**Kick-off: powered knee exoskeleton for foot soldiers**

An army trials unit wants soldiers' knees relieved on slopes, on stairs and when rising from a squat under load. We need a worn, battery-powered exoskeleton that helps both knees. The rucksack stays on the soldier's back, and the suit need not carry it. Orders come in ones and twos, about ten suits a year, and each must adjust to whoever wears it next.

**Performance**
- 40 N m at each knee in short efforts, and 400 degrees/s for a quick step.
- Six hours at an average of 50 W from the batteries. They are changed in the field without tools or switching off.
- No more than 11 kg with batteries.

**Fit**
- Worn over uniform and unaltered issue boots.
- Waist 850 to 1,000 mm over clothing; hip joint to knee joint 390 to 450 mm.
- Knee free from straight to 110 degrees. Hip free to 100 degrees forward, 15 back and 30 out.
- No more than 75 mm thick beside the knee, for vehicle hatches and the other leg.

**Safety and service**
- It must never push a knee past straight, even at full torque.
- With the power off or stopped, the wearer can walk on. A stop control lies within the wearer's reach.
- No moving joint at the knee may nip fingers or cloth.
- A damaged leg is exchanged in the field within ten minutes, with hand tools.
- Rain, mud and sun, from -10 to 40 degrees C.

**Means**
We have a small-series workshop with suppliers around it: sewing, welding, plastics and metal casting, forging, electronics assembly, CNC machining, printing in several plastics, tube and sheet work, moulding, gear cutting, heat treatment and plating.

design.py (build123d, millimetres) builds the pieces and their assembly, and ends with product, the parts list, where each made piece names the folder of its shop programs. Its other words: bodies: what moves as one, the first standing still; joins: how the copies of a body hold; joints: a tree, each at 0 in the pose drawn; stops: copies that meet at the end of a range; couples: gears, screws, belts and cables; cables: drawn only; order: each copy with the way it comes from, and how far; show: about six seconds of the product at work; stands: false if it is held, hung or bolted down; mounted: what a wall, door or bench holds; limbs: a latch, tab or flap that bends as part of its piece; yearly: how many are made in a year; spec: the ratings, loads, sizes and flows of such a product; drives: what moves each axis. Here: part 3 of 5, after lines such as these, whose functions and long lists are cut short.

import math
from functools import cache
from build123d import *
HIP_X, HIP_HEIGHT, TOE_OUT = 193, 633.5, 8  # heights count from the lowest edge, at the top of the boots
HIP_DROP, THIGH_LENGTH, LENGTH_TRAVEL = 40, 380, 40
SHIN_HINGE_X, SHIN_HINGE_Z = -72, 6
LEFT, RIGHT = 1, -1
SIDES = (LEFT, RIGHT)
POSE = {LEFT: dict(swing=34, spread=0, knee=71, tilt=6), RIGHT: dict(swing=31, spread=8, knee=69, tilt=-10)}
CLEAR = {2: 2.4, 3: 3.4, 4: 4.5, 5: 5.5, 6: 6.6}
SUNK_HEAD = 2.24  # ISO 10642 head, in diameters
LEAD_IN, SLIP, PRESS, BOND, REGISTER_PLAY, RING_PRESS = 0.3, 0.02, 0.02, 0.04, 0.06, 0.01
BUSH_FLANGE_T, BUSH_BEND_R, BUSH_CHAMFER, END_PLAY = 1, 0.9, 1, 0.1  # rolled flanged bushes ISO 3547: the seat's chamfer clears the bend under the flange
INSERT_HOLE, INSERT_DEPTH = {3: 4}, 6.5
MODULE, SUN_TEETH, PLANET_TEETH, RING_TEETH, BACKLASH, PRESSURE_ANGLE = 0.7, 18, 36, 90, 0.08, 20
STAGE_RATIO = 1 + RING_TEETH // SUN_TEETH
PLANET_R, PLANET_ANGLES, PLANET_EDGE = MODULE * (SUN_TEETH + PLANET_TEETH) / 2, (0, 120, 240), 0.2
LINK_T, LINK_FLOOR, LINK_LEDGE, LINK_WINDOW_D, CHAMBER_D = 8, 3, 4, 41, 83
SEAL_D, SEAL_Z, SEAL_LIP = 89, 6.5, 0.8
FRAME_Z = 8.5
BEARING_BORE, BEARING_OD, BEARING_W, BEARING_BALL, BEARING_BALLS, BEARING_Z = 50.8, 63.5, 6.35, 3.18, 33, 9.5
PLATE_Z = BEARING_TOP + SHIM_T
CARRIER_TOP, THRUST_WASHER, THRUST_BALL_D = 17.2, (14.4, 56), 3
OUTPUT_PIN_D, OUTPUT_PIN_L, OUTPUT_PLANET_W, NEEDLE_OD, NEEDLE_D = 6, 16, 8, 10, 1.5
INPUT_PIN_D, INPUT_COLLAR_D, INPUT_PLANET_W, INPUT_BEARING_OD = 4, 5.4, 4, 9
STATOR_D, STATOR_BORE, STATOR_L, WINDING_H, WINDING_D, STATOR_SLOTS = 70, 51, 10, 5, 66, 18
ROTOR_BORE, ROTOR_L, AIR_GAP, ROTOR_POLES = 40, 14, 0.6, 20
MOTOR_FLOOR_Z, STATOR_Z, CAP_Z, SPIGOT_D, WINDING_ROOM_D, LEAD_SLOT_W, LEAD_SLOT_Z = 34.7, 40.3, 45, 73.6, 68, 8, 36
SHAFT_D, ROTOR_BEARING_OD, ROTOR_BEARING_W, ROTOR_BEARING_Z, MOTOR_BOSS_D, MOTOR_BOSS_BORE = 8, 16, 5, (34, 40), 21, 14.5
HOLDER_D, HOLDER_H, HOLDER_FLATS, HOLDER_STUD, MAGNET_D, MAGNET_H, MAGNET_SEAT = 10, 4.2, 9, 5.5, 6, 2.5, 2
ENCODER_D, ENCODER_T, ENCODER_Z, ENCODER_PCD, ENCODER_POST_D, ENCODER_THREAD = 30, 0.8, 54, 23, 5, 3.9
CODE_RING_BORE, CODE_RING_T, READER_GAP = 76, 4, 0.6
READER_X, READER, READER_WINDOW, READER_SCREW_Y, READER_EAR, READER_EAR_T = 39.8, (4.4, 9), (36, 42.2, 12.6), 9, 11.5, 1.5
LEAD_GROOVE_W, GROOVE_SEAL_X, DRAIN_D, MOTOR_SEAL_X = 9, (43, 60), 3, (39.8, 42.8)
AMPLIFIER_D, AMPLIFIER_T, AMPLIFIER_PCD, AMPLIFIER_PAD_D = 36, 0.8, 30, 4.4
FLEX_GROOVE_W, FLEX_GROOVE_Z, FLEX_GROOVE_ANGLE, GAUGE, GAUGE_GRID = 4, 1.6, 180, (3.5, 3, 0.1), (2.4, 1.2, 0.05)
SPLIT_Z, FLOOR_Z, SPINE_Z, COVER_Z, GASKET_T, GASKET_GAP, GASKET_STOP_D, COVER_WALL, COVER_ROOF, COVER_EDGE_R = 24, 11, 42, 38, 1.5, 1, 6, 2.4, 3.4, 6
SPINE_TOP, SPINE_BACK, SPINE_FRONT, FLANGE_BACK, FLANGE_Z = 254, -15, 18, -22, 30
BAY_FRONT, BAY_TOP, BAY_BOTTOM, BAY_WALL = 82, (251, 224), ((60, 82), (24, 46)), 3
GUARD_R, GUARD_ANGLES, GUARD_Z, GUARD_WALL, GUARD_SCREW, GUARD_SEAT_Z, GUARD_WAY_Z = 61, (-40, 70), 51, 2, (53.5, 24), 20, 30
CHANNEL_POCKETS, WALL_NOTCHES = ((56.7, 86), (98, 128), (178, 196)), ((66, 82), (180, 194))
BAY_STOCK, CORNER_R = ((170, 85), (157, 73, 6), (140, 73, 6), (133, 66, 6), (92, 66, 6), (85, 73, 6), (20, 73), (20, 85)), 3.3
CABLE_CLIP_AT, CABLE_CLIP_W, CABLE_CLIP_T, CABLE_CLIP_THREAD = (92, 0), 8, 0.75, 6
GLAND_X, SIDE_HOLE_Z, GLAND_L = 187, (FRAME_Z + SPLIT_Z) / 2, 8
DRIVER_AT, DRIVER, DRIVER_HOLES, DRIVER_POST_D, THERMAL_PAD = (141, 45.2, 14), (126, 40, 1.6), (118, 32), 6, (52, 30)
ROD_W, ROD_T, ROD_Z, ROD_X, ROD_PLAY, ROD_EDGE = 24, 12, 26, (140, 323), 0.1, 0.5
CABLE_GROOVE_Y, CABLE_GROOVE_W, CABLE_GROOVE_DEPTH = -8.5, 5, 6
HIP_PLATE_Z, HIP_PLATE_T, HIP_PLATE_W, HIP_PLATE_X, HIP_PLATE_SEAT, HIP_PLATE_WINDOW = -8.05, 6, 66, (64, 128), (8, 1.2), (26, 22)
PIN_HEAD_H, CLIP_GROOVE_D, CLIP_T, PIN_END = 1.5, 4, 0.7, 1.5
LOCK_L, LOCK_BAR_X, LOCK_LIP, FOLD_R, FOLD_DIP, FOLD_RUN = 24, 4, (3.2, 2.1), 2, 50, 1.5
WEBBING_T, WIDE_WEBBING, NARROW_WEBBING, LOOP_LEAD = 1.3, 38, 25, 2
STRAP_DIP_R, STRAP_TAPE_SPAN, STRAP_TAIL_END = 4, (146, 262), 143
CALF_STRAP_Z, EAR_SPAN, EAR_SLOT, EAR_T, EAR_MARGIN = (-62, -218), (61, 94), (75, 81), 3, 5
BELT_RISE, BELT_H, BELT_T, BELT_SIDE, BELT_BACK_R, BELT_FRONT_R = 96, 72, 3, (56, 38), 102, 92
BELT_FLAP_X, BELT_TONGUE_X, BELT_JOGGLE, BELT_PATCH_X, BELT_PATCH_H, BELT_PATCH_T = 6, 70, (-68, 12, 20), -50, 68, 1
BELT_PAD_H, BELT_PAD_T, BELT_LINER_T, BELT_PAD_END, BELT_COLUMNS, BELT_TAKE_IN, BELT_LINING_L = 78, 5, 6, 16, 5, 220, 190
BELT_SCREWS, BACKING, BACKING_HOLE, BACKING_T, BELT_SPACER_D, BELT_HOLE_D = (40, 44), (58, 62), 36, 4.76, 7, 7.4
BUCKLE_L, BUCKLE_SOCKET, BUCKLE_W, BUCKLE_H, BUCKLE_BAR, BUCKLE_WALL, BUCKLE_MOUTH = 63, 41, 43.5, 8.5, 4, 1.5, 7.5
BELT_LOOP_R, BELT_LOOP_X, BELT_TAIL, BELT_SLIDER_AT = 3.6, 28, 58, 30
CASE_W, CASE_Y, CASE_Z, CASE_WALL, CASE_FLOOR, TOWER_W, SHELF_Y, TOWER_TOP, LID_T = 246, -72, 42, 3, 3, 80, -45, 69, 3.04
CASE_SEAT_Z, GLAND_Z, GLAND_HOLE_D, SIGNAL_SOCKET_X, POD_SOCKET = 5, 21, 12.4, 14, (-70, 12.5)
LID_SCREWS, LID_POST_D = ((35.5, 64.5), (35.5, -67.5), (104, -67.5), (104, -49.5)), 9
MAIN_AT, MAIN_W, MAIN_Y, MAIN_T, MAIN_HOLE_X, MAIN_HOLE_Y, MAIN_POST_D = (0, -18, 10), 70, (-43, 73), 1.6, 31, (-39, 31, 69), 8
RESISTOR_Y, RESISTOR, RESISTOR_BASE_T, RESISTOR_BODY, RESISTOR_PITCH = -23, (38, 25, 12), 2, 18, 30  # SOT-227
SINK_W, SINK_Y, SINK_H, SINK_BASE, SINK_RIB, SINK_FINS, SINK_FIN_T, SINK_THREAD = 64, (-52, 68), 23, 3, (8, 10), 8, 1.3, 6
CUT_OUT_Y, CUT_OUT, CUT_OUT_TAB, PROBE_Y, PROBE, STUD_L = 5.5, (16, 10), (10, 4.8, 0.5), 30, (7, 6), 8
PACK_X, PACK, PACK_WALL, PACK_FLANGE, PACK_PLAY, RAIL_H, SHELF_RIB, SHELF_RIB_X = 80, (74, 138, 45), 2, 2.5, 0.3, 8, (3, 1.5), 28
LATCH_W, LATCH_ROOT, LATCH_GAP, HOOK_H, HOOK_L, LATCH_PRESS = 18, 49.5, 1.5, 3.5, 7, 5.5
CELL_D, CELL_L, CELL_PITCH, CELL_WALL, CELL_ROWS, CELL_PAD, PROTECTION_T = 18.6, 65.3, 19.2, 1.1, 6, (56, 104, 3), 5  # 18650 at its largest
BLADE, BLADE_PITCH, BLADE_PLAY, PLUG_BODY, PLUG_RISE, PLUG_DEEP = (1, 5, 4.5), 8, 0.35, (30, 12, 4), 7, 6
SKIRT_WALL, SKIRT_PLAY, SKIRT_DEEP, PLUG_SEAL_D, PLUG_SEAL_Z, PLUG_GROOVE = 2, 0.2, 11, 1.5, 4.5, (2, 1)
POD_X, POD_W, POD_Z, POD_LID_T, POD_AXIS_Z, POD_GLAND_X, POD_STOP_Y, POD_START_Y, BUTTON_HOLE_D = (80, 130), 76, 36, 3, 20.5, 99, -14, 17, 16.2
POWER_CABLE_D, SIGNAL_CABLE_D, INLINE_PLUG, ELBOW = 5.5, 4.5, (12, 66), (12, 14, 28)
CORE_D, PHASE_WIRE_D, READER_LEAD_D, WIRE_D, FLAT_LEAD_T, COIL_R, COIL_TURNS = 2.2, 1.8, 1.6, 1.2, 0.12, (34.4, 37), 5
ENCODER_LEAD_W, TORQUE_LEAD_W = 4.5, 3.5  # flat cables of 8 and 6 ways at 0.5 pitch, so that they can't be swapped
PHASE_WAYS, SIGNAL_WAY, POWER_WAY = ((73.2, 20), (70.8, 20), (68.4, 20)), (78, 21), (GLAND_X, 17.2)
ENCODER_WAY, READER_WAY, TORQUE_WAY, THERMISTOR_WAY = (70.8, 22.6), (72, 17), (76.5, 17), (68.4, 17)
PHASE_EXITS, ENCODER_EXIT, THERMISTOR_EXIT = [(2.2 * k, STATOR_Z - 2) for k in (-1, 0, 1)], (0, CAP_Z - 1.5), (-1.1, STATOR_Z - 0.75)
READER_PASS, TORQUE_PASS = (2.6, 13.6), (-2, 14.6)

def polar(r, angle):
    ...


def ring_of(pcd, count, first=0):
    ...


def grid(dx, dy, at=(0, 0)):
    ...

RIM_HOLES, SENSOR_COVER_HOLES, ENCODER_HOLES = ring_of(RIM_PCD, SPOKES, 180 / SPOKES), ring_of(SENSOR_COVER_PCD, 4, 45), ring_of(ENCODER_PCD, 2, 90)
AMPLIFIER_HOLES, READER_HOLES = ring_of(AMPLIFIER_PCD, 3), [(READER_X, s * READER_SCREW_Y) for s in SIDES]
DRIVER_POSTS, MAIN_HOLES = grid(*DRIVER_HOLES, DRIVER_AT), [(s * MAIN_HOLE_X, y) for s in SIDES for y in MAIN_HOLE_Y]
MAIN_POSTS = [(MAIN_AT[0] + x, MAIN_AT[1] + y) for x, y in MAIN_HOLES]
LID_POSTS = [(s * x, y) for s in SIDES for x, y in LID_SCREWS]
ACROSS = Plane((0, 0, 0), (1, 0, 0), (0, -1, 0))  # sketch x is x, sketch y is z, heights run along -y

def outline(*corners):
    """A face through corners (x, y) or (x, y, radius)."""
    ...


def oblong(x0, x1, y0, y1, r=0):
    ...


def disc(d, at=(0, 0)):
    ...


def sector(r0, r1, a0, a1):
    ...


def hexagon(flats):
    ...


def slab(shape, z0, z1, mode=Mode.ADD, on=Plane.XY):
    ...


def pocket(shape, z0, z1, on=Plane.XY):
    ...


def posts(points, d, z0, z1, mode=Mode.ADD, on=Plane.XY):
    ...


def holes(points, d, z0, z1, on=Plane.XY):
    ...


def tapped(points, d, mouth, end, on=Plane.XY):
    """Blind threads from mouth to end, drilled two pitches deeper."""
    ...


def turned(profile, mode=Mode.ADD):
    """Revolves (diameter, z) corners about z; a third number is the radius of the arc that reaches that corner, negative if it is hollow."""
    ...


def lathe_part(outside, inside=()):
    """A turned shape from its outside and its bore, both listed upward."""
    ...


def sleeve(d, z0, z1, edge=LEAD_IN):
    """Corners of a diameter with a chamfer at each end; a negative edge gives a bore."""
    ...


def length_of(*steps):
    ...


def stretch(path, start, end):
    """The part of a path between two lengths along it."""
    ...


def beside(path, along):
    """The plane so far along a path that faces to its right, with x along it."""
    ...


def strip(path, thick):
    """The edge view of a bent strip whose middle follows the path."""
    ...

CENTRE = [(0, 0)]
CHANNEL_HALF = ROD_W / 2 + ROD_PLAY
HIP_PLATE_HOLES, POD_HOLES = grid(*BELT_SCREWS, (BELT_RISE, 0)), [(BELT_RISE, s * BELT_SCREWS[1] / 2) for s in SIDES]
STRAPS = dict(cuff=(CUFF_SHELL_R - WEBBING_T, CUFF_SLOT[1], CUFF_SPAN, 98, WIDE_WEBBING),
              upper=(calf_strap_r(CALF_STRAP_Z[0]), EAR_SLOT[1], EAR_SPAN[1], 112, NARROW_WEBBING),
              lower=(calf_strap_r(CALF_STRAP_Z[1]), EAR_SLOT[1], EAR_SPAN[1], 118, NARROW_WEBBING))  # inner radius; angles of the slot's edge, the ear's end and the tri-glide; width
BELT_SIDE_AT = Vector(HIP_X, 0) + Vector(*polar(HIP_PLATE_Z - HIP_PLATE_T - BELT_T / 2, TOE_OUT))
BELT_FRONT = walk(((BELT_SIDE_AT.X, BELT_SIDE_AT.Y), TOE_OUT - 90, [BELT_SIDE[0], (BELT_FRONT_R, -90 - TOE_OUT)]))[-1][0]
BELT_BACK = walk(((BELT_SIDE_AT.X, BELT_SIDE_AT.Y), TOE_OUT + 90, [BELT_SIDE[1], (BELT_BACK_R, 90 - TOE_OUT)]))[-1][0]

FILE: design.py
BELT_SEATS = [Plane((s * BELT_SIDE_AT.X, BELT_SIDE_AT.Y, 0), (0, 0, 1), (s * math.cos(math.radians(TOE_OUT)), math.sin(math.radians(TOE_OUT)), 0)) for s in SIDES] + [Plane((0, BELT_BACK.Y, 0), (0, 0, 1), (0, 1, 0))]
BELT_STRAP_R = BELT_FRONT_R + (BELT_T + WEBBING_T) / 2
BELT_STRAP_PATH = ((BELT_FRONT.X + BELT_STRAP_R, BELT_FRONT.Y + BELT_FRONT_R), -90, [(BELT_STRAP_R, -90), BELT_FRONT.X - BELT_LOOP_X, (BELT_LOOP_R, 185), BELT_TAIL])


def belt_loop(inward=0):
    """From the left end of the flat front round the back to its right end."""
    half = [(BELT_FRONT_R - inward, 90 + TOE_OUT), sum(BELT_SIDE), (BELT_BACK_R - inward, 90 - TOE_OUT)]
    return (BELT_FRONT.X, BELT_FRONT.Y + inward), 0, [*half, 2 * BELT_BACK.X, *half[::-1]]


def belt_path():
    """The left end is a flap, lined with loop tape. The right end is a tongue with a hook patch, which slides behind it, in the gap between lining and liner, as far as the pad.
    The buckle carries the pull; the tapes keep the ends in line. The girth inside the liner closes from 1050 to 830; for the last 25 of that the left hip plate stands in its middle or rear place."""
    (x, r, angle), turn = BELT_JOGGLE, math.radians(BELT_JOGGLE[2])
    slope = (BELT_T + 2 * BELT_PATCH_T - 2 * r * (1 - math.cos(turn))) / math.sin(turn)
    tongue = BELT_TONGUE_X - x - 2 * r * math.sin(turn) - slope * math.cos(turn)
    return (BELT_FLAP_X, BELT_FRONT.Y), 0, [BELT_FRONT.X - BELT_FLAP_X, *belt_loop()[2], BELT_FRONT.X + x, (r, angle), slope, (r, -angle), tongue]


def belt_columns(inward=0):
    """Where the columns of screw holes lie along the loop. On a smaller waist each hip plate is set one or two columns further back."""
    steps, pitch = belt_loop(inward)[2], BELT_SCREWS[1] / 2
    whole, left = length_of(*steps), [length_of(steps[0]) + BELT_SIDE[0] + (k - 1) * pitch for k in range(BELT_COLUMNS)]
    return left, [whole / 2 - pitch, whole / 2 + pitch], [whole - along for along in left[::-1]]


BELT_PAD_IN, BELT_LINER_IN = (BELT_T + BELT_PAD_T) / 2, BELT_T / 2 + BELT_PAD_T + BELT_LINER_T / 2


BELT_PAD_START = BELT_TONGUE_X + BELT_TAKE_IN + 5 - BELT_FRONT.X  # along the loop: the tongue's way is left free


def pad_path(inward, start):
    loop = belt_loop(inward)
    return stretch(loop, start, length_of(*loop[2]) - BELT_PAD_END)


def pad_windows():
    """Where the backing plates lie, from and to along the pad. The left one is open toward the tongue."""
    rim = (BACKING[1] - BELT_SCREWS[1]) / 2 + 1
    return [(max(columns[0] - rim - BELT_PAD_START, 0), columns[-1] + rim - BELT_PAD_START) for columns in belt_columns(BELT_PAD_IN)]


def backing_outline():
    return oblong(-BACKING[0] / 2, BACKING[0] / 2, -BACKING[1] / 2, BACKING[1] / 2, 9)


@cache
def make_belt_pad():
    path = pad_path(BELT_PAD_IN, BELT_PAD_START)
    with BuildPart() as pad:
        slab(strip(path, BELT_PAD_T), -BELT_PAD_H / 2, BELT_PAD_H / 2)
        for window in pad_windows():
            pocket(strip(stretch(path, *window), 2 * BELT_PAD_T), -BACKING[0] / 2 - 1, BACKING[0] / 2 + 1)
    return pad.part


@cache
def make_belt_liner():
    """Its left end runs on past the pad as a free wing, which lies between the tongue and the wearer."""
    with BuildPart() as liner:
        slab(strip(pad_path(BELT_LINER_IN, BELT_PAD_END), BELT_LINER_T), -BELT_PAD_H / 2, BELT_PAD_H / 2)
    return liner.part


@cache
def make_belt():
    with BuildPart() as belt:
        slab(strip(belt_path(), BELT_T), -BELT_H / 2, BELT_H / 2)
        for along in sum(belt_columns(), []):
            holes([(0, s * BELT_SCREWS[0] / 2) for s in SIDES], BELT_HOLE_D, -BELT_T, BELT_T, beside(belt_loop(), along))
    return belt.part


@cache
def make_belt_strap():
    with BuildPart() as webbing:
        slab(strip(BELT_STRAP_PATH, WEBBING_T), -WIDE_WEBBING / 2, WIDE_WEBBING / 2)
    return webbing.part


@cache
def make_backing_plate():
    with BuildPart() as plate:
        slab(backing_outline() - disc(BACKING_HOLE), 0, BACKING_T)
        holes(grid(*BELT_SCREWS), 4, 0, BACKING_T)
    return plate.part


# ---- Controller and battery packs
CASE_HOLES, PACK_Y, PACK_Z = grid(*BELT_SCREWS[::-1]), SHELF_Y + SHELF_RIB[1], CASE_FLOOR
PACK_TOP, SIDE_GLAND_Y, LID_Z = PACK_Y + PACK[1], (CASE_Y + SHELF_Y) / 2, CASE_Z + GASKET_GAP
RESISTOR_HOLES = [(0, RESISTOR_Y + s * RESISTOR_PITCH / 2) for s in SIDES]
SINK_HOLES = [*RESISTOR_HOLES, (0, CUT_OUT_Y), (0, PROBE_Y)]


def case_outline(wall=0):
    half, tower, low, shelf, top = CASE_W / 2 - wall, TOWER_W / 2 - wall, CASE_Y + wall, SHELF_Y - wall, TOWER_TOP - wall
    return outline(*[(s * x, y, r) for s in SIDES for x, y, r in ((half, low, 3), (half, shelf, 0), (tower, shelf, 0), (tower, top, 3))[::s]])


def inner_room(inside, lid_posts):
    return (inside - [disc(LID_POST_D - 0.4, at) for at in lid_posts]).faces().sort_by(SortBy.AREA)[-1]


def lid_stops(lid_posts, rim):
    """A lid stops on these, with its gasket squeezed by a third."""
    posts(lid_posts, GASKET_STOP_D, rim, rim + GASKET_GAP)
    holes(lid_posts, INSERT_HOLE[3], rim + GASKET_GAP - INSERT_DEPTH, rim + GASKET_GAP)


def lid_gasket(shape, lid_posts):
    with BuildPart() as gasket:
        slab(shape() - inner_room(shape(CASE_WALL), lid_posts), 0, GASKET_T)
        holes(lid_posts, GASKET_STOP_D + 0.2, 0, GASKET_T)
    return gasket.part


def plug_outline(more=0, at=(0, 0)):
    """The body of a pack's plug, grown by so much all round."""
    wide, high, r = PLUG_BODY
    return Pos(at) * oblong(-wide / 2 - more, wide / 2 + more, -high / 2 - more, high / 2 + more, r + more)


def pack_section(play):
    """The pack's end view: its foot has a flange at 45 degrees on each side."""
    half, flange = PACK[0] / 2 + play, PACK[0] / 2 + PACK_FLANGE + play
    return outline(*[(s * x, z) for s in SIDES for x, z in ((flange, 0), (flange, 1.2 + play), (half, 1.2 + PACK_FLANGE + play), (half, PACK[2]))[::s]])


@cache
def make_controller_case():
    with BuildPart() as case:
        slab(case_outline(), 0, CASE_Z)
        slab(oblong(-CASE_W / 2, CASE_W / 2, SHELF_Y - 4, TOWER_TOP, 3), 0, RAIL_H + PACK_Z)
        for s in SIDES:
            x = s * PACK_X
            with BuildPart(mode=Mode.PRIVATE) as way:  # the pack's keyed slide
                slab(Pos(x, PACK_Z) * pack_section(PACK_PLAY), -TOWER_TOP, -SHELF_Y, on=ACROSS)
            add(way.part, mode=Mode.SUBTRACT)
            for u in (x - SHELF_RIB_X, x + SHELF_RIB_X):  # the pack stands on two ribs, so that rain runs out from under it
                slab(oblong(u - SHELF_RIB[0] / 2, u + SHELF_RIB[0] / 2, SHELF_Y, PACK_Y), PACK_Z, CASE_Z)
            pocket(oblong(x - 26, x + 26, SHELF_Y + 12, LATCH_ROOT - 14, 10), 0, CASE_FLOOR)
            pocket(oblong(x - LATCH_W / 2 - LATCH_GAP, x + LATCH_W / 2 + LATCH_GAP, LATCH_ROOT, TOWER_TOP), 0, CASE_FLOOR)
            hook = PACK_TOP + PACK_PLAY
            latch = outline((LATCH_ROOT, 0), (hook + HOOK_L + 6, 0), (hook + HOOK_L + 6, CASE_FLOOR), (hook + HOOK_L, CASE_FLOOR), (hook + 1.5, CASE_FLOOR + HOOK_H), (hook, CASE_FLOOR + HOOK_H), (hook, CASE_FLOOR), (LATCH_ROOT, CASE_FLOOR))
            slab(latch, x - LATCH_W / 2, x + LATCH_W / 2, on=Plane.YZ)
        pocket(inner_room(case_outline(CASE_WALL), LID_POSTS), CASE_FLOOR, CASE_Z)
        for s in SIDES:
            holes([(SIDE_GLAND_Y, GLAND_Z)], GLAND_HOLE_D, s * (CASE_W / 2 - CASE_WALL), s * CASE_W / 2, Plane.YZ)  # cable glands M12 x 1.5
            pocket(plug_outline(0.1, (s * PACK_X, GLAND_Z)), -SHELF_Y, CASE_WALL - SHELF_Y, ACROSS)
        holes([POD_SOCKET, *[(s * SIGNAL_SOCKET_X, GLAND_Z) for s in SIDES]], GLAND_HOLE_D, -CASE_Y - CASE_WALL, -CASE_Y, ACROSS)  # panel sockets M12
        posts(CASE_HOLES, 11, CASE_FLOOR, CASE_SEAT_Z)
        holes(CASE_HOLES, CLEAR[4], 0, CASE_SEAT_Z)
        posts(MAIN_POSTS, MAIN_POST_D, CASE_FLOOR, MAIN_AT[2])
        holes(MAIN_POSTS, INSERT_HOLE[3], MAIN_AT[2] - INSERT_DEPTH, MAIN_AT[2])
        lid_stops(LID_POSTS, CASE_Z)
    return case.part


@cache
def make_controller_lid():
    with BuildPart() as lid:
        slab(case_outline(), 0, LID_T)
        holes(LID_POSTS, CLEAR[3], 0, LID_T)
        holes(SINK_HOLES, CLEAR[4], 0, LID_T)
    return lid.part


def sink_section():
    """A stock extrusion, across and up: a base, a middle rib for the threads, and upright fins."""
    pitch, (rib_w, rib_h) = (SINK_W - SINK_FIN_T) / SINK_FINS, SINK_RIB
    fins = [oblong(x - SINK_FIN_T / 2, x + SINK_FIN_T / 2, 0, SINK_H) for x in (s * (k + 1) * pitch for s in SIDES for k in range(SINK_FINS // 2))]
    return (oblong(-SINK_W / 2, SINK_W / 2, 0, SINK_BASE) + oblong(-rib_w / 2, rib_w / 2, 0, rib_h) + fins).face()


@cache
def make_heat_sink():
    """Bedded on the lid in heat-conducting paste. Both together take 270 J/K and shed 25 W with a rise of 33 K at a walk, or 45 K in still air."""
    with BuildPart() as sink:
        slab(sink_section(), -SINK_Y[1], -SINK_Y[0], on=ACROSS)
        tapped(SINK_HOLES, 4, 0, SINK_THREAD)
    return sink.part


@cache
def make_controller_gasket():
    return lid_gasket(case_outline, LID_POSTS)


POD_POSTS = grid(POD_X[1] - POD_X[0] - LID_POST_D, POD_W - LID_POST_D, (sum(POD_X) / 2, 0))


def pod_outline(wall=0):
    return oblong(POD_X[0] + wall, POD_X[1] - wall, wall - POD_W / 2, POD_W / 2 - wall, 3)


@cache
def make_pod_case():
    top, half = POD_X[1], POD_W / 2
    with BuildPart() as pod:
        slab(pod_outline(), 0, POD_Z)
        # Two cheeks keep vest and rucksack off the stop button; the hand comes from above, the front or the side.
        slab(outline((top - 9, -half), (top + STOP_RISE, -half), (top + STOP_RISE, 2, 6), (top - 9, half - 9)), 0, CASE_WALL)
        slab(outline((top - 9, 0), (top + STOP_RISE, 0), (top + STOP_RISE, POD_AXIS_Z, 6), (top, POD_Z - 3), (top - 9, POD_Z - 3)), half - CASE_WALL, half, on=ACROSS)
        pocket(inner_room(pod_outline(CASE_WALL), POD_POSTS), CASE_WALL, POD_Z)
        holes([(y, POD_AXIS_Z) for y in (POD_STOP_Y, POD_START_Y)], BUTTON_HOLE_D, top - CASE_WALL, top, Plane.YZ)
        holes([(POD_GLAND_X, POD_AXIS_Z)], GLAND_HOLE_D, half - CASE_WALL, half, ACROSS)  # cable gland M12 x 1.5
        holes(POD_HOLES, CLEAR[4], 0, CASE_WALL)
        holes([at for at in HIP_PLATE_HOLES if at[0] > POD_X[0]], HIP_PLATE_SEAT[0] + 0.5, 0, 1.4)  # room for the heads of the belt's screws
        lid_stops(POD_POSTS, POD_Z)
    return pod.part


@cache
def make_pod_lid():
    with BuildPart() as lid:
        slab(pod_outline(), 0, POD_LID_T)
        chamfer(lid.edges().group_by(Axis.Z)[-1], 1)
        holes(POD_POSTS, CLEAR[3], 0, POD_LID_T)
    return lid.part


@cache
def make_pod_gasket():
    return lid_gasket(pod_outline, POD_POSTS)


@cache
def make_pack_case():
    half, z = PACK[0] / 2 - PACK_WALL, GLAND_Z - PACK_Z
    with BuildPart() as case:
        slab(pack_section(0), -PACK[1], 0, on=ACROSS)
        pocket(oblong(-half, half, PACK_WALL, PACK[1] - PACK_WALL, 1), PACK_WALL, PACK[2])
        pocket(plug_outline(SKIRT_WALL + 0.1, (0, z)), -PACK_WALL, 0, ACROSS)
    return case.part


@cache
def make_pack_lid():
    half = PACK[0] / 2
    with BuildPart() as lid:
        slab(oblong(-half, half, 0, PACK[1]), 0, PACK_WALL + 1)
        chamfer(lid.edges().group_by(Axis.Z)[-1], 1.5)
        slab(oblong(PACK_WALL + 0.2 - half, half - PACK_WALL - 0.2, PACK_WALL + 0.2, PACK[1] - PACK_WALL - 0.2, 1), -1, 0)  # locates in the case
    return lid.part


@cache
def make_cell_pad():
    """Squeezed by a third between the cells and the pack's lid."""
    with BuildPart() as pad:
        slab(oblong(-CELL_PAD[0] / 2, CELL_PAD[0] / 2, -CELL_PAD[1] / 2, CELL_PAD[1] / 2, 4), 0, CELL_PAD[2])
    return pad.part


# ---- Circuit boards
def board(shape, thick, mounting=(), d=3.2):
    with BuildPart() as laminate:
        slab(shape, 0, thick)
        if mounting:
            holes(mounting, d, 0, thick)
    return laminate.part


@cache
def make_driver_board():
    return board(oblong(-DRIVER[0] / 2, DRIVER[0] / 2, -DRIVER[1] / 2, DRIVER[1] / 2, 3), DRIVER[2], grid(*DRIVER_HOLES))


@cache
def make_main_board():
    return board(oblong(-MAIN_W / 2, MAIN_W / 2, *MAIN_Y, 3), MAIN_T, MAIN_HOLES)


@cache
def make_encoder_board():
    return board(disc(ENCODER_D), ENCODER_T, ENCODER_HOLES, 2.2)


@cache
def make_amplifier_board():
    return board(disc(AMPLIFIER_D), AMPLIFIER_T, AMPLIFIER_HOLES, 2.2)


# ---- Bought parts
HEADS = dict(button={3: (5.7, 1.65), 4: (7.6, 2.2), 5: (9.5, 2.75), 6: (10.5, 3.3)}, cap={3: (5.5, 3)}, pan={2: (4, 1.6)})  # ISO 7380, 4762, 7045
KEY = dict(button={3: 2, 4: 2.5, 5: 3, 6: 4}, cap={3: 2.5}, pan={2: 1.3}, sunk={3: 2, 4: 2.5, 5: 3})
BUSH = {"Bush 5": (5, 5, 11, 0.25), "Bush 6": (6, 7, 12, BUSH_BEND_R), "Shin bush": (6, 8, 12, BUSH_BEND_R), "Bush 12": (12, 7, 20, BUSH_BEND_R)}  # bore, length, flange, radius under it
BALL_BEARING = {688: (SHAFT_D, 10.6, ROTOR_BEARING_OD, ROTOR_BEARING_W), 684: (INPUT_PIN_D, 5.6, INPUT_BEARING_OD, INPUT_PLANET_W)}
LEVER_L, LEVER_STUD, LEVER_HUB, LEVER_COLLAR, LEVER_SEAT, LEVER_H = 45, 20, (14, 20), 10, 4, 30
GLAND_H, STOP_RISE, STOP_TRAVEL, STOP_DEEP, STOP_BODY_L, STOP_PANEL = 22, 27, 4, 28, 9.5, 2
START_HEAD, START_THREAD_L, START_DEEP, START_TABS, START_TRAVEL, START_NUT = (18, 2), 15, 26, 7, 2.5, (18, 3)
SOCKET_FLANGE, SOCKET_L, PLUG_NOSE, RESISTOR_TERMINAL = (14, 2), 12, (9, 8), (4.5, 7, 2.5)
SLIDER_L, SLIDER_BAR, SLIDER_RAIL, LOCK_H, LOCK_BAR = 22, (3.5, 1.6), 3, 4.5, (2.5, 2.6)


@cache
def make_screw(kind, d, length):
    tip = [(0.8 * d, -length), (d, 0.1 * d - length)]
    if kind == "sunk":  # ISO 10642
        top, head = 0, [(d, (1 - SUNK_HEAD) * d / 2), (SUNK_HEAD * d, 0)]
    else:
        across, top = HEADS[kind][d]
        head = [(d, 0), (across, 0), (across, 0.9 * top), (0.9 * across, top)] if kind == "cap" else [(d, 0), (across, 0), (across, 0.15 * top), (0.5 * across, top, 0.6 * across)]
    with BuildPart() as screw:
        lathe_part([*tip, *head])
        pocket(hexagon(KEY[kind][d]), top - 0.4 * d, top)
    return screw.part


@cache
def make_nut(d, flats, high, collar=0):
    with BuildPart() as nut:
        slab(hexagon(flats), 0, high)
        if collar:
            lathe_part([(flats - 0.5, high), (flats - 1.6, high + collar)])
        holes(CENTRE, d, 0, high + collar)
    return nut.part


@cache
def make_dowel(d, length):
    with BuildPart() as dowel:
        lathe_part(sleeve(d, 0, length, 0.1 * d))
    return dowel.part


@cache
def make_ring(bore, outside, z0, z1):
    with BuildPart() as ring:
        slab(disc(outside) - disc(bore), z0, z1)
    return ring.part


def make_ball_bearing(number, outer):
    bore, shoulder, outside, width = BALL_BEARING[number]
    return make_ring(shoulder + 0.4, outside, 0, width) if outer else make_ring(bore, shoulder, 0, width)


def make_insert(d, length):
    return make_ring(d, INSERT_HOLE[d], -length, 0)


@cache
def make_bush(name):
    bore, length, flange, bend = BUSH[name]
    low = BUSH_FLANGE_T - length
    with BuildPart() as bush:
        lathe_part([*sleeve(bore + 2, low, 0)[:2], (bore + 2, -bend), (bore + 2 + 2 * bend, 0, -bend), (flange, 0), (flange, BUSH_FLANGE_T)], sleeve(bore, low, BUSH_FLANGE_T, -0.2))
    return bush.part


@cache
def make_e_clip():
    with BuildPart() as clip:
        slab(disc(9) - disc(CLIP_GROOVE_D) - outline((0, 1.6), (0, -1.6), (5, -2), (5, 2)), 0, CLIP_T)
    return clip.part


@cache
def make_ball():
    with BuildPart() as ball:
        Sphere(THRUST_BALL_D / 2)
    return ball.part


@cache
def make_thin_ring(outer):
    pitch = (BEARING_BORE + BEARING_OD) / 2
    bore, outside = (pitch + 0.6 * BEARING_BALL, BEARING_OD) if outer else (BEARING_BORE, pitch - 0.6 * BEARING_BALL)
    with BuildPart() as ring:
        lathe_part(sleeve(outside, 0, BEARING_W, 0.25), sleeve(bore, 0, BEARING_W, -0.25))
        with Locations((0, 0, BEARING_W / 2)):
            Torus(pitch / 2, 0.52 * BEARING_BALL, mode=Mode.SUBTRACT)
    return ring.part


@cache
def make_thin_balls():
    pitch = (BEARING_BORE + BEARING_OD) / 2
    with BuildPart() as balls:
        slab(disc(pitch + 1.1) - disc(pitch - 1.1), BEARING_W / 2 - 0.6, BEARING_W / 2 + 1.9)
        with Locations(*[(x, y, BEARING_W / 2) for x, y in ring_of(pitch, BEARING_BALLS)]):
            Sphere(BEARING_BALL / 2)
    return balls.part


@cache
def make_needle_cup():
    with BuildPart() as cup:
        Cylinder(NEEDLE_OD / 2, OUTPUT_PLANET_W)
        fillet(cup.edges().filter_by(GeomType.CIRCLE), 0.4)
        Cylinder(NEEDLE_OD / 2 - 0.5, OUTPUT_PLANET_W - 1, mode=Mode.SUBTRACT)
        Cylinder(OUTPUT_PIN_D / 2 + 0.3, OUTPUT_PLANET_W, mode=Mode.SUBTRACT)
    return Pos(0, 0, OUTPUT_PLANET_W / 2) * cup.part


@cache
def make_needles():
    middle = (OUTPUT_PIN_D + NEEDLE_D) / 2
    with BuildPart() as needles:
        Cylinder(middle + 0.25 * NEEDLE_D, OUTPUT_PLANET_W - 1.2)
        Cylinder(middle - 0.2 * NEEDLE_D, OUTPUT_PLANET_W, mode=Mode.SUBTRACT)
        with PolarLocations(middle, 12):
            Cylinder(NEEDLE_D / 2 - 0.01, OUTPUT_PLANET_W - 2.2)
    return Pos(0, 0, OUTPUT_PLANET_W / 2) * needles.part


@cache
def make_stator():
    with BuildPart() as stack:
        slab(disc(STATOR_D) - disc(STATOR_BORE), 0, STATOR_L)
        with Locations((0, 0, STATOR_L / 2)), PolarLocations(STATOR_BORE / 2, STATOR_SLOTS):
            Box(2.4, 1.2, STATOR_L, mode=Mode.SUBTRACT)
    return stack.part


@cache
def make_windings():
    bore, edge, top = STATOR_BORE + 2.6, 0.3 * WINDING_H, STATOR_L + WINDING_H
    with BuildPart() as windings:
        lathe_part([*sleeve(WINDING_D, -WINDING_H, 0, edge)[:2], (WINDING_D, 0)], [*sleeve(bore, -WINDING_H, 0, -edge)[:2], (bore, 0)])
        lathe_part([(WINDING_D, STATOR_L), *sleeve(WINDING_D, 0, top, edge)[2:]], [(bore, STATOR_L), *sleeve(bore, 0, top, -edge)[2:]])
        with Locations((0, 0, -WINDING_H), (0, 0, top)), PolarLocations((WINDING_D + bore) / 4, STATOR_SLOTS, 180 / STATOR_SLOTS):
            Box(WINDING_D - bore, 1, 1.5 * WINDING_H, mode=Mode.SUBTRACT)
    return windings.part


@cache
def make_rotor():
    outside = STATOR_BORE - 2 * AIR_GAP
    with BuildPart() as rotor:
        slab(disc(outside) - disc(ROTOR_BORE), (STATOR_L - ROTOR_L) / 2, (STATOR_L + ROTOR_L) / 2)
        with Locations((0, 0, STATOR_L / 2)), PolarLocations(outside / 2, ROTOR_POLES):
            Box(0.55 * (outside - ROTOR_BORE), 0.5, ROTOR_L, mode=Mode.SUBTRACT)
    return rotor.part


@cache
def make_lip_seal():
    heel, top = SEAL_Z + SEAL_LIP, FRAME_Z + 0.3
    with BuildPart() as seal:
        turned([(CHAMBER_D + 0.4, SEAL_Z), (SEAL_D, SEAL_Z), (SEAL_D, heel), (CHAMBER_D + 2.4, heel), (SEAL_D - 0.4, top - 0.3), (SEAL_D - 1, top), (CHAMBER_D + 0.4, heel)])
    return seal.part


@cache
def make_block(x, y, z):
    with BuildPart() as block:
        Box(x, y, z, align=(Align.CENTER, Align.CENTER, Align.MIN))
    return block.part


@cache
def make_gauge():
    """Its grid lies at 45 degrees."""
    with BuildPart() as gauge:
        Box(*GAUGE, align=(Align.CENTER, Align.CENTER, Align.MIN))
        with Locations(Pos(0, 0, GAUGE[2]) * Rot(0, 0, 45)):
            Box(*GAUGE_GRID, align=(Align.CENTER, Align.CENTER, Align.MIN))
    return gauge.part


@cache
def make_reader():
    """It hangs by its ears in the frame's window, where its screws set it over the ring's tracks."""
    x0, x1 = READER_X - READER[0] / 2, READER_X + READER[0] / 2
    with BuildPart() as reader:
        slab(oblong(x0, x1, -READER[1] / 2, READER[1] / 2), LINK_LEDGE + CODE_RING_T + READER_GAP, READER_PASS[1] + 0.6)
        slab(oblong(x0, x1, -READER_EAR, READER_EAR, 1.7), FLOOR_Z, FLOOR_Z + READER_EAR_T)
        holes(READER_HOLES, 2.1, FLOOR_Z, FLOOR_Z + READER_EAR_T)
    return reader.part

@cache
def make_magnet():
    with BuildPart() as magnet:
        lathe_part(sleeve(MAGNET_D, 0, MAGNET_H, 0.15))
    return magnet.part


@cache
def make_lever_stud():
    with BuildPart() as stud:
        lathe_part([*sleeve(5, -LEVER_STUD, 0, 0.5)[:2], (5, 0), *sleeve(LEVER_COLLAR, 0, LEVER_SEAT, 0.5)[:2], (LEVER_COLLAR, LEVER_SEAT), (8.6, LEVER_SEAT), (8.6, 10), (3.4, 10), (3.4, 17.6), (6.4, 17.6), (6.4, 19.6)])
        pocket(oblong(-4, 4, -0.5, 0.5), 18.6, 19.6)
    return stud.part


@cache
def make_lever_handle():
    d, high = LEVER_HUB
    with BuildPart() as handle:
        for x, z, wide, thick in ((0, 14, 8.6, 7), (0.3 * LEVER_L, 17, 7.6, 6), (0.65 * LEVER_L, LEVER_H - 6, 9, 6.2), (LEVER_L, LEVER_H - 2.8, 9.6, 5.6)):
            with BuildSketch(Plane.YZ.offset(x)), Locations((0, z)):
                Ellipse(wide / 2, thick / 2)
        loft()
        fillet(handle.edges().group_by(Axis.X)[-1], 1.4)
        lathe_part([(d, LEVER_SEAT), (d - 1.6, high - 1), (d - 3.6, high, 1.1)])
        turned([(0, LEVER_SEAT), (8.8, LEVER_SEAT), (8.8, 10.3), (3.6, 10.3), (3.6, 17.6), (6.7, 17.6), (6.7, high), (0, high)], Mode.SUBTRACT)
    return handle.part


@cache
def make_gland():
    with BuildPart() as gland:
        lathe_part([(12, -GLAND_L), (12, 5.5), (16.8, 5.5), (16.8, 16), (12, GLAND_H, 9)])
        slab(hexagon(15), 0, 3.5)
        holes(CENTRE, 6.5, -GLAND_L, GLAND_H)
    return gland.part


@cache
def make_cable_clip():
    """A P-clip about its screw, with the cable along x."""
    loop, half = (CABLE_GROOVE_Y, SIGNAL_CABLE_D / 2 + CABLE_CLIP_T), CABLE_CLIP_W / 2
    with BuildPart() as clip:
        slab(oblong(-half, half, CABLE_GROOVE_Y + 1, half), 0, 2 * CABLE_CLIP_T)
        posts([loop], 2 * loop[1], -half, half, on=Plane.YZ)
        holes([loop], SIGNAL_CABLE_D, -half, half, Plane.YZ)
        holes(CENTRE, CLEAR[3], 0, 2 * CABLE_CLIP_T)
    return clip.part


BAY_INSIDE = SPINE_FRONT + LEAD_IN + BAY_WALL


def flat_lead(width, at):
    return Pos(at) * oblong(-width / 2, width / 2, -FLAT_LEAD_T, FLAT_LEAD_T)


@cache
def make_notch_seal(power):
    """Silicone that fills a notch in the bay's wall round its leads, and carries the cover's gasket across it."""
    half = (BAY_INSIDE - CHANNEL_HALF) / 2
    leads = [disc(POWER_CABLE_D, POWER_WAY)] if power else [disc(SIGNAL_CABLE_D, SIGNAL_WAY), disc(READER_LEAD_D, READER_WAY), disc(WIRE_D, THERMISTOR_WAY),
                                                            *[disc(PHASE_WIRE_D, at) for at in PHASE_WAYS], flat_lead(ENCODER_LEAD_W, ENCODER_WAY), flat_lead(TORQUE_LEAD_W, TORQUE_WAY)]
    with BuildPart() as seal:
        slab(oblong(*WALL_NOTCHES[power], FLOOR_Z, SPLIT_Z) - leads, -half, half, on=ACROSS)
    return seal.part


@cache
def make_groove_seal():
    """Silicone that shuts the groove between the rod's channel and the inside of the knee."""
    ways = oblong(0, GUARD_R, -LEAD_GROOVE_W / 2, LEAD_GROOVE_W / 2) + oblong(*CHANNEL_POCKETS[0], -CHANNEL_HALF, CHANNEL_HALF, CORNER_R)
    with BuildPart() as seal:
        slab(ways & oblong(*GROOVE_SEAL_X, -ROD_W, ROD_W), FLOOR_Z, PLATE_Z)
        pocket(Compound([disc(READER_LEAD_D, READER_PASS), flat_lead(TORQUE_LEAD_W, TORQUE_PASS)]), *GROOVE_SEAL_X, Plane.YZ)
    return seal.part


@cache
def make_motor_seal():
    """Silicone that shuts the slot by which the leads leave the motor."""
    leads = [*[disc(PHASE_WIRE_D, at) for at in PHASE_EXITS], disc(WIRE_D, THERMISTOR_EXIT), flat_lead(ENCODER_LEAD_W, ENCODER_EXIT)]
    with BuildPart() as seal:
        slab(oblong(-LEAD_SLOT_W / 2, LEAD_SLOT_W / 2, LEAD_SLOT_Z, CAP_Z) - leads, *MOTOR_SEAL_X, on=Plane.YZ)
    return seal.part


@cache
def make_inline_plug(socket):
    """One half of a push-pull connector, from the mating face along z."""
    d, length = INLINE_PLUG[0], INLINE_PLUG[1] / 2
    nose = [(d, 0)] if socket else [(d - 3, -8), (d - 3, 0), (d, 0)]
    with BuildPart() as plug:
        lathe_part([*nose, (d, 6), (d - 1, 6.5), (d - 1, 8), (d, 8.5), (d, 17), (d - 2, 18), (d - 2, 23), (d - 3, 23), (POWER_CABLE_D + 1.5, length)])
        if socket:
            holes(CENTRE, d - 3, 0, 8)
        holes(CENTRE, POWER_CABLE_D, 12, length)
    return plug.part


def keyed_nose():
    return disc(PLUG_NOSE[0]) + oblong(0, PLUG_NOSE[0] / 2 + 0.7, -1, 1)


@cache
def make_panel_socket():
    (flange, rim), reach = SOCKET_FLANGE, PLUG_NOSE[1]
    with BuildPart() as socket:
        lathe_part([(12, -SOCKET_L), (12, 0), (flange, 0), *sleeve(flange, 0, rim)[2:]])
        pocket(keyed_nose(), rim - reach, rim)
    return socket.part


@cache
def make_elbow_plug():
    """From the face of its socket along z; the cable leaves along x."""
    d, high, arm = ELBOW
    with BuildPart() as plug:
        slab(keyed_nose(), -PLUG_NOSE[1], 0)
        lathe_part([(d, 0), *sleeve(d, 0, high + d / 2, 1.5)[2:]])
        posts([(0, high)], d - 2, 0, arm, on=Plane.YZ)
        holes([(0, high)], SIGNAL_CABLE_D, d, arm, Plane.YZ)
    return plug.part


@cache
def make_brake_resistor():
    (long, wide, high), (x, d, head) = RESISTOR, RESISTOR_TERMINAL
    with BuildPart() as resistor:
        slab(oblong(-long / 2, long / 2, -wide / 2, wide / 2, 3), 0, RESISTOR_BASE_T)
        slab(oblong(-RESISTOR_BODY / 2, RESISTOR_BODY / 2, -wide / 2, wide / 2, 1), RESISTOR_BASE_T, high - head)
        posts([(s * x, 0) for s in SIDES], d, high - head, high)
        holes([(s * RESISTOR_PITCH / 2, 0) for s in SIDES], 4.2, 0, RESISTOR_BASE_T)
    return resistor.part


def stud():
    lathe_part([*sleeve(4, -STUD_L, 0, 0.4)[:2], (4, 0)])


@cache
def make_cut_out():
    """A snap disc switch on a stud, with a tab on each side along x."""
    (d, high), (reach, wide, thick) = CUT_OUT, CUT_OUT_TAB
    with BuildPart() as switch:
        stud()
        slab(hexagon(d + 1), 0, 3)
        lathe_part([(d, 3), *sleeve(d, 3, high, 0.8)[2:]])
        for s in SIDES:
            slab(oblong(s * 3, s * (3 + reach), -wide / 2, wide / 2, 1), high, high + thick)
    return switch.part


@cache
def make_probe():
    flats, high = PROBE
    with BuildPart() as probe:
        stud()
        slab(hexagon(flats), 0, high)
    return probe.part


@cache
def make_ladder_lock():
    """A webbing comes from each side along x, goes round a bar and is pinched on itself by the lip."""
    half, (lip, gap), (bar, high) = NARROW_WEBBING / 2 + 1, LOCK_LIP, LOCK_BAR
    with BuildPart() as lock:
        slab(oblong(-LOCK_L / 2, LOCK_L / 2, -half - SLIDER_RAIL, half + SLIDER_RAIL, 3), 0, LOCK_H)
        pocket(oblong(lip - LOCK_L / 2, LOCK_L / 2 - lip, -half, half), 0, LOCK_H)
        pocket(oblong(-LOCK_L, LOCK_L, -half, half), 0, gap)
        posts([(s * LOCK_BAR_X, high) for s in SIDES], bar, -half, half, on=ACROSS)
    return lock.part


@cache
def make_slider(webbing, layers):
    """A tri-glide buckle on webbing that runs along x with its underside on z = 0."""
    (bar, thick), half, top = SLIDER_BAR, webbing / 2 + 1, layers * WEBBING_T
    with BuildPart() as slider:
        slab(oblong(-SLIDER_L / 2, SLIDER_L / 2, -half - SLIDER_RAIL, half + SLIDER_RAIL, 3), top, top + thick)
        pocket(oblong(bar - SLIDER_L / 2, SLIDER_L / 2 - bar, -half, half, 1), top, top + thick)
        for s in SIDES:
            slab(oblong(-bar / 2, bar / 2, s * half, s * (half + SLIDER_RAIL)), -thick, top)
        slab(oblong(-bar / 2, bar / 2, -half, half), -thick, 0)
    return slider.part


@cache
def make_tape(kind):
    radius, *_, width = STRAPS[kind]
    with BuildPart() as tape:
        slab(sector(radius + WEBBING_T, radius + WEBBING_T + EAR_T, *STRAP_TAPE_SPAN), -width / 2, width / 2)
    return tape.part


@cache
def make_belt_lining():
    (x, y), heading, steps = belt_loop((BELT_T + BELT_PATCH_T) / 2)
    with BuildPart() as tape:
        slab(strip(stretch(((BELT_FLAP_X, y), heading, [x - BELT_FLAP_X, *steps]), 0, BELT_LINING_L), BELT_PATCH_T), -BELT_PATCH_H / 2, BELT_PATCH_H / 2)
    return tape.part


BUCKLE_DEEP = BUCKLE_SOCKET - 2.6 * BUCKLE_BAR


def buckle_half(end, full, slots):
    """A tapering body from the mouth at x = 0 to end, with strap slots."""
    low, high = 0.28 * BUCKLE_H, 0.72 * BUCKLE_H
    slab(outline((0, 0), (0, BUCKLE_H), (full, BUCKLE_H), (end, high), (end, low), (full, 0)), -BUCKLE_W / 2, BUCKLE_W / 2, on=ACROSS)
    slab(outline((0, -BUCKLE_W / 2), (end, -BUCKLE_W / 2, 4), (end, BUCKLE_W / 2, 4), (0, BUCKLE_W / 2)), 0, BUCKLE_H, Mode.INTERSECT)
    for k in range(slots):
        x = end - math.copysign((2 * k + 1.5) * BUCKLE_BAR, end)
        pocket(oblong(x - BUCKLE_BAR / 2, x + BUCKLE_BAR / 2, -WIDE_WEBBING / 2 - 0.5, WIDE_WEBBING / 2 + 0.5), 0, BUCKLE_H)


@cache
def make_buckle_socket():
    with BuildPart() as socket:
        buckle_half(-BUCKLE_SOCKET, -0.7 * BUCKLE_DEEP, 1)
        pocket(oblong(-BUCKLE_DEEP, 0, -0.42 * BUCKLE_W, 0.42 * BUCKLE_W) + oblong(3 - BUCKLE_DEEP, -BUCKLE_MOUTH, -BUCKLE_W, BUCKLE_W), BUCKLE_WALL, BUCKLE_H - BUCKLE_WALL)
        holes([(-BUCKLE_MOUTH - 10, s * (BUCKLE_W / 2 + 4)) for s in SIDES], 20, 0, BUCKLE_H)
    return socket.part


@cache
def make_buckle_plug():
    arm, tip, barb = 0.42 * BUCKLE_W - 0.2, 4 - BUCKLE_DEEP, -BUCKLE_MOUTH - 0.2
    prongs = [outline(*[(x, s * y, r) for x, y, r in ((0, arm - 4, 0), (0, arm, 0), (barb, arm, 0), (barb, BUCKLE_W / 2, 0), (barb - 10, BUCKLE_W / 2 - 1, 12), (tip, 10, 0), (tip, 7, 0), (barb - 10, arm - 4, 0))]) for s in SIDES]
    with BuildPart() as plug:
        buckle_half(BUCKLE_L - BUCKLE_SOCKET, 4, 2)
        slab(Compound([*prongs, oblong(tip + 3, 0, -2.6, 2.6)]), BUCKLE_WALL + 0.2, BUCKLE_H - BUCKLE_WALL - 0.2)
    return plug.part


@cache
def make_stop_body():
    with BuildPart() as body:
        lathe_part([(16, -STOP_BODY_L), (16, 0), (20, 0), (20, 3.8), (17.6, 5, 1.2)])
        holes(CENTRE, 13.4, 0, 5)
    return body.part


@cache
def make_stop_head():
    with BuildPart() as head:
        lathe_part([(13.1, STOP_TRAVEL), (13.1, STOP_RISE - 14), (27, STOP_RISE - 14), (30, STOP_RISE - 12.5, 1.5), (30, STOP_RISE - 7), (16, STOP_RISE, 7)])
    return head.part


@cache
def make_stop_nut():
    with BuildPart() as nut:
        slab(disc(20) - disc(16), -STOP_PANEL - 4, -STOP_PANEL)
        holes(ring_of(20, 12), 2, -STOP_PANEL - 4, -STOP_PANEL)
    return nut.part


@cache
def make_stop_contacts():
    with BuildPart() as contacts:
        slab(oblong(-10, 10, -10, 10, 2), -STOP_BODY_L - 6, -STOP_BODY_L)
        slab(oblong(-8.6, 8.6, -8.9, 8.9), -STOP_DEEP, -STOP_BODY_L - 6)
        with Locations((0, 0, -STOP_DEEP - 3)), GridLocations(8.8, 13.3, 2, 2):
            Box(2.8, 0.5, 6)
    return contacts.part


@cache
def make_start_body():
    (head, rim), deep = START_HEAD, START_DEEP
    with BuildPart() as body:
        lathe_part([(15, -deep), (15, -START_THREAD_L), (16, -START_THREAD_L), (16, 0), (head, 0), *sleeve(head, 0, rim, 0.8)[2:]])
        holes(CENTRE, 12, -0.5 - START_TRAVEL, rim)
        with Locations((0, 0, -deep - START_TABS / 2)), GridLocations(0, 4, 1, 3):
            Box(2.8, 0.5, START_TABS)
    return body.part


@cache
def make_start_head():
    with BuildPart() as head:
        lathe_part(sleeve(11.8, -0.5, START_HEAD[1]))
    return head.part


CELLS = [CELL_L + 2 * CELL_WALL, *[(count - 1) * CELL_PITCH + CELL_D + 2 * CELL_WALL for count in (CELL_ROWS, 2)]]
CELLS_Y = PACK[1] - PACK_WALL - 1 - CELLS[1]


@cache
def make_cell_block():
    """Twelve 18650 cells in two rows, in holders and shrink sleeve, with the protection board across their end."""
    with BuildPart() as cells:
        slab(oblong(CELLS_Y, CELLS_Y + CELLS[1], PACK_WALL, PACK_WALL + CELLS[2], 4), -CELLS[0] / 2, CELLS[0] / 2, on=Plane.YZ)
        slab(oblong(-CELL_L / 2, CELL_L / 2, CELLS_Y - PROTECTION_T, CELLS_Y), PACK_WALL + 4, PACK_WALL + CELLS[2] - 4)
    return cells.part


def blades(play=0):
    thick, wide, _ = BLADE
    return Compound([oblong(k * BLADE_PITCH - thick / 2 - play, k * BLADE_PITCH + thick / 2 + play, -wide / 2 - play, wide / 2 + play) for k in (-1, 0, 1)])


@cache
def make_pack_plug():
    """Up z from the shelf, with a flange behind the wall. Its blades stand on a tower, clear of the water on the shelf, and are dead while no pack is on them."""
    wide, deep = PLUG_GROOVE
    with BuildPart() as plug:
        slab(plug_outline(), -PLUG_DEEP, PLUG_RISE)
        chamfer(plug.edges().group_by(Axis.Z)[-1], 0.6)
        slab(plug_outline(2), -CASE_WALL - 1.5, -CASE_WALL)
        pocket(plug_outline(1) - plug_outline(-deep), PLUG_SEAL_Z - wide / 2, PLUG_SEAL_Z + wide / 2)
        slab(blades(), PLUG_RISE, PLUG_RISE + BLADE[2])
    return plug.part


@cache
def make_pack_seal():
    """The O-ring in the plug's groove. The socket's skirt squeezes it by a fifth."""
    way = Pos(0, 0, PLUG_SEAL_Z) * plug_outline(PLUG_SEAL_D / 2 - PLUG_GROOVE[1]).outer_wire()
    with BuildPart() as seal:
        with BuildSketch(Plane(way @ 0, z_dir=way % 0)):
            Circle(PLUG_SEAL_D / 2)
        sweep(path=way)
    return seal.part


@cache
def make_pack_socket():
    """Up z from the pack's foot, with a flange behind the wall. Its skirt comes down over the plug's tower."""
    roof = PLUG_RISE - SHELF_RIB[1] + SKIRT_PLAY
    with BuildPart() as socket:
        slab(plug_outline(SKIRT_WALL), 0, SKIRT_DEEP)
        slab(plug_outline(SKIRT_WALL + 2), PACK_WALL, PACK_WALL + 1.5)
        pocket(plug_outline(SKIRT_PLAY), 0, roof)
        chamfer(socket.faces().sort_by(Axis.Z)[0].inner_wires()[0].edges(), 0.8)
        pocket(blades(BLADE_PLAY), roof, roof + BLADE[2])  # its sprung contacts float in their slots
    return socket.part


# ---- Frames of the links
LEG = {LEFT: "left", RIGHT: "right"}
X, Y, Z, MINUS_Z = (1, 0, 0), (0, 1, 0), (0, 0, 1), (0, 0, -1)
HINGE = (SHIN_HINGE_X, 0, SHIN_HINGE_Z)


def facing(at, way, x_dir=None):
    return Plane(origin=at, x_dir=x_dir, z_dir=way).location


def frames(s):
    pose = POSE[s]
    hip = Pos(s * HIP_X, 0, HIP_HEIGHT) * Rot(0, 0, s * TOE_OUT) * facing((0, 0, 0), (s, 0, 0), Z)
    yoke = hip * Rot(0, 0, -s * pose["swing"])
    lug = yoke * Pos(-HIP_DROP, 0, 0) * Rot(0, pose["spread"], 0)
    thigh = lug * Pos(-THIGH_LENGTH, 0, -ROD_Z)
    link = thigh * Rot(0, 0, s * pose["knee"])
    shin = link * Pos(HINGE) * Rot(0, pose["tilt"], 0) * Pos(HINGE).inverse()
    return dict(hip=hip, yoke=yoke, lug=lug, thigh=thigh, link=link, shin=shin)


FRAMES = {s: frames(s) for s in SIDES}
BELT = Pos(0, 0, HIP_HEIGHT + BELT_RISE)
CASE = BELT * facing((0, BELT_BACK.Y + BELT_T / 2, 0), Y, (-1, 0, 0))
POD = FRAMES[LEFT]["hip"] * Pos(0, 0, HIP_PLATE_Z)
STOP_BUTTON, START_BUTTON = [POD * facing((POD_X[1], y, POD_AXIS_Z), X, Z) for y in (POD_STOP_Y, POD_START_Y)]


def point(frame, *at):
    return [round(v, 3) for v in (frame * Pos(*at)).position]


def way(frame, *toward):
    return [round(v, 6) for v in (frame * Pos(*toward)).position - frame.position]


def on_limb(s, at, handed=False):
    """From the left leg's coordinates to those of a piece that wraps round the limb; a shared piece is turned over on the right."""
    return facing((at[0], s * at[1], at[2]), X if handed else (s, 0, 0), (0, s, 0))


# ---- Copies, joins and order
# Every screw is set with medium thread locker, and every pressed pin with retaining compound. The gears are greased.
PLACES, BODIES, JOINS = {}, {"belt": []}, []


def fit(name, body, frame, *spots):
    """Places copies of a piece on a body and gives their names; a spot is a location or a point in the frame."""
    known = PLACES.setdefault(name, [])
    names = [f"{name}-{len(known) + k + 1}" for k in range(len(spots) or 1)]
    known += [frame * (spot if isinstance(spot, Location) else Pos(*spot)) for spot in spots] or [frame]
    BODIES.setdefault(body, []).extend(names)
    return names


def join(how, pieces, to):
    JOINS.extend([piece, to[k % len(to)], how] for k, piece in enumerate(pieces))
    return pieces


def put(pieces, frame, side, travel):
    return {"put": pieces, "from": way(frame, *side), "travel": travel}


def group(name, first, steps, frame, side, travel):
    return [{"group": name, "steps": [{"put": first}, *steps]}, put([f"@{name}"], frame, side, travel)]


def threaded(pieces):
    return {"put": pieces, "in_place": "threaded"}


def poured(pieces):
    return {"put": pieces, "in_place": "poured"}


def screws(kind, d, length, body, frame, spots, side):
    """The step that drives screws whose heads face this side."""
    return put(fit(f"{kind.capitalize()} screw M{d}x{length}", body, frame, *[facing(at, side) for at in spots]), frame, side, length + 5)


def level(points, z, s=1):
    return [(x, s * y, z) for x, y in points]


def gear_angles(s):
    output, half_tooth = s * POSE[s]["knee"], 180 / SUN_TEETH
    middle = STAGE_RATIO * output + half_tooth
    return output, middle, STAGE_RATIO * middle + half_tooth


PLANET_RATIO = -RING_TEETH / PLANET_TEETH


def planet_place(carrier, angle, z):
    return Pos(*polar(PLANET_R, carrier + angle), z) * Rot(0, 0, (1 + PLANET_RATIO) * (carrier + angle))
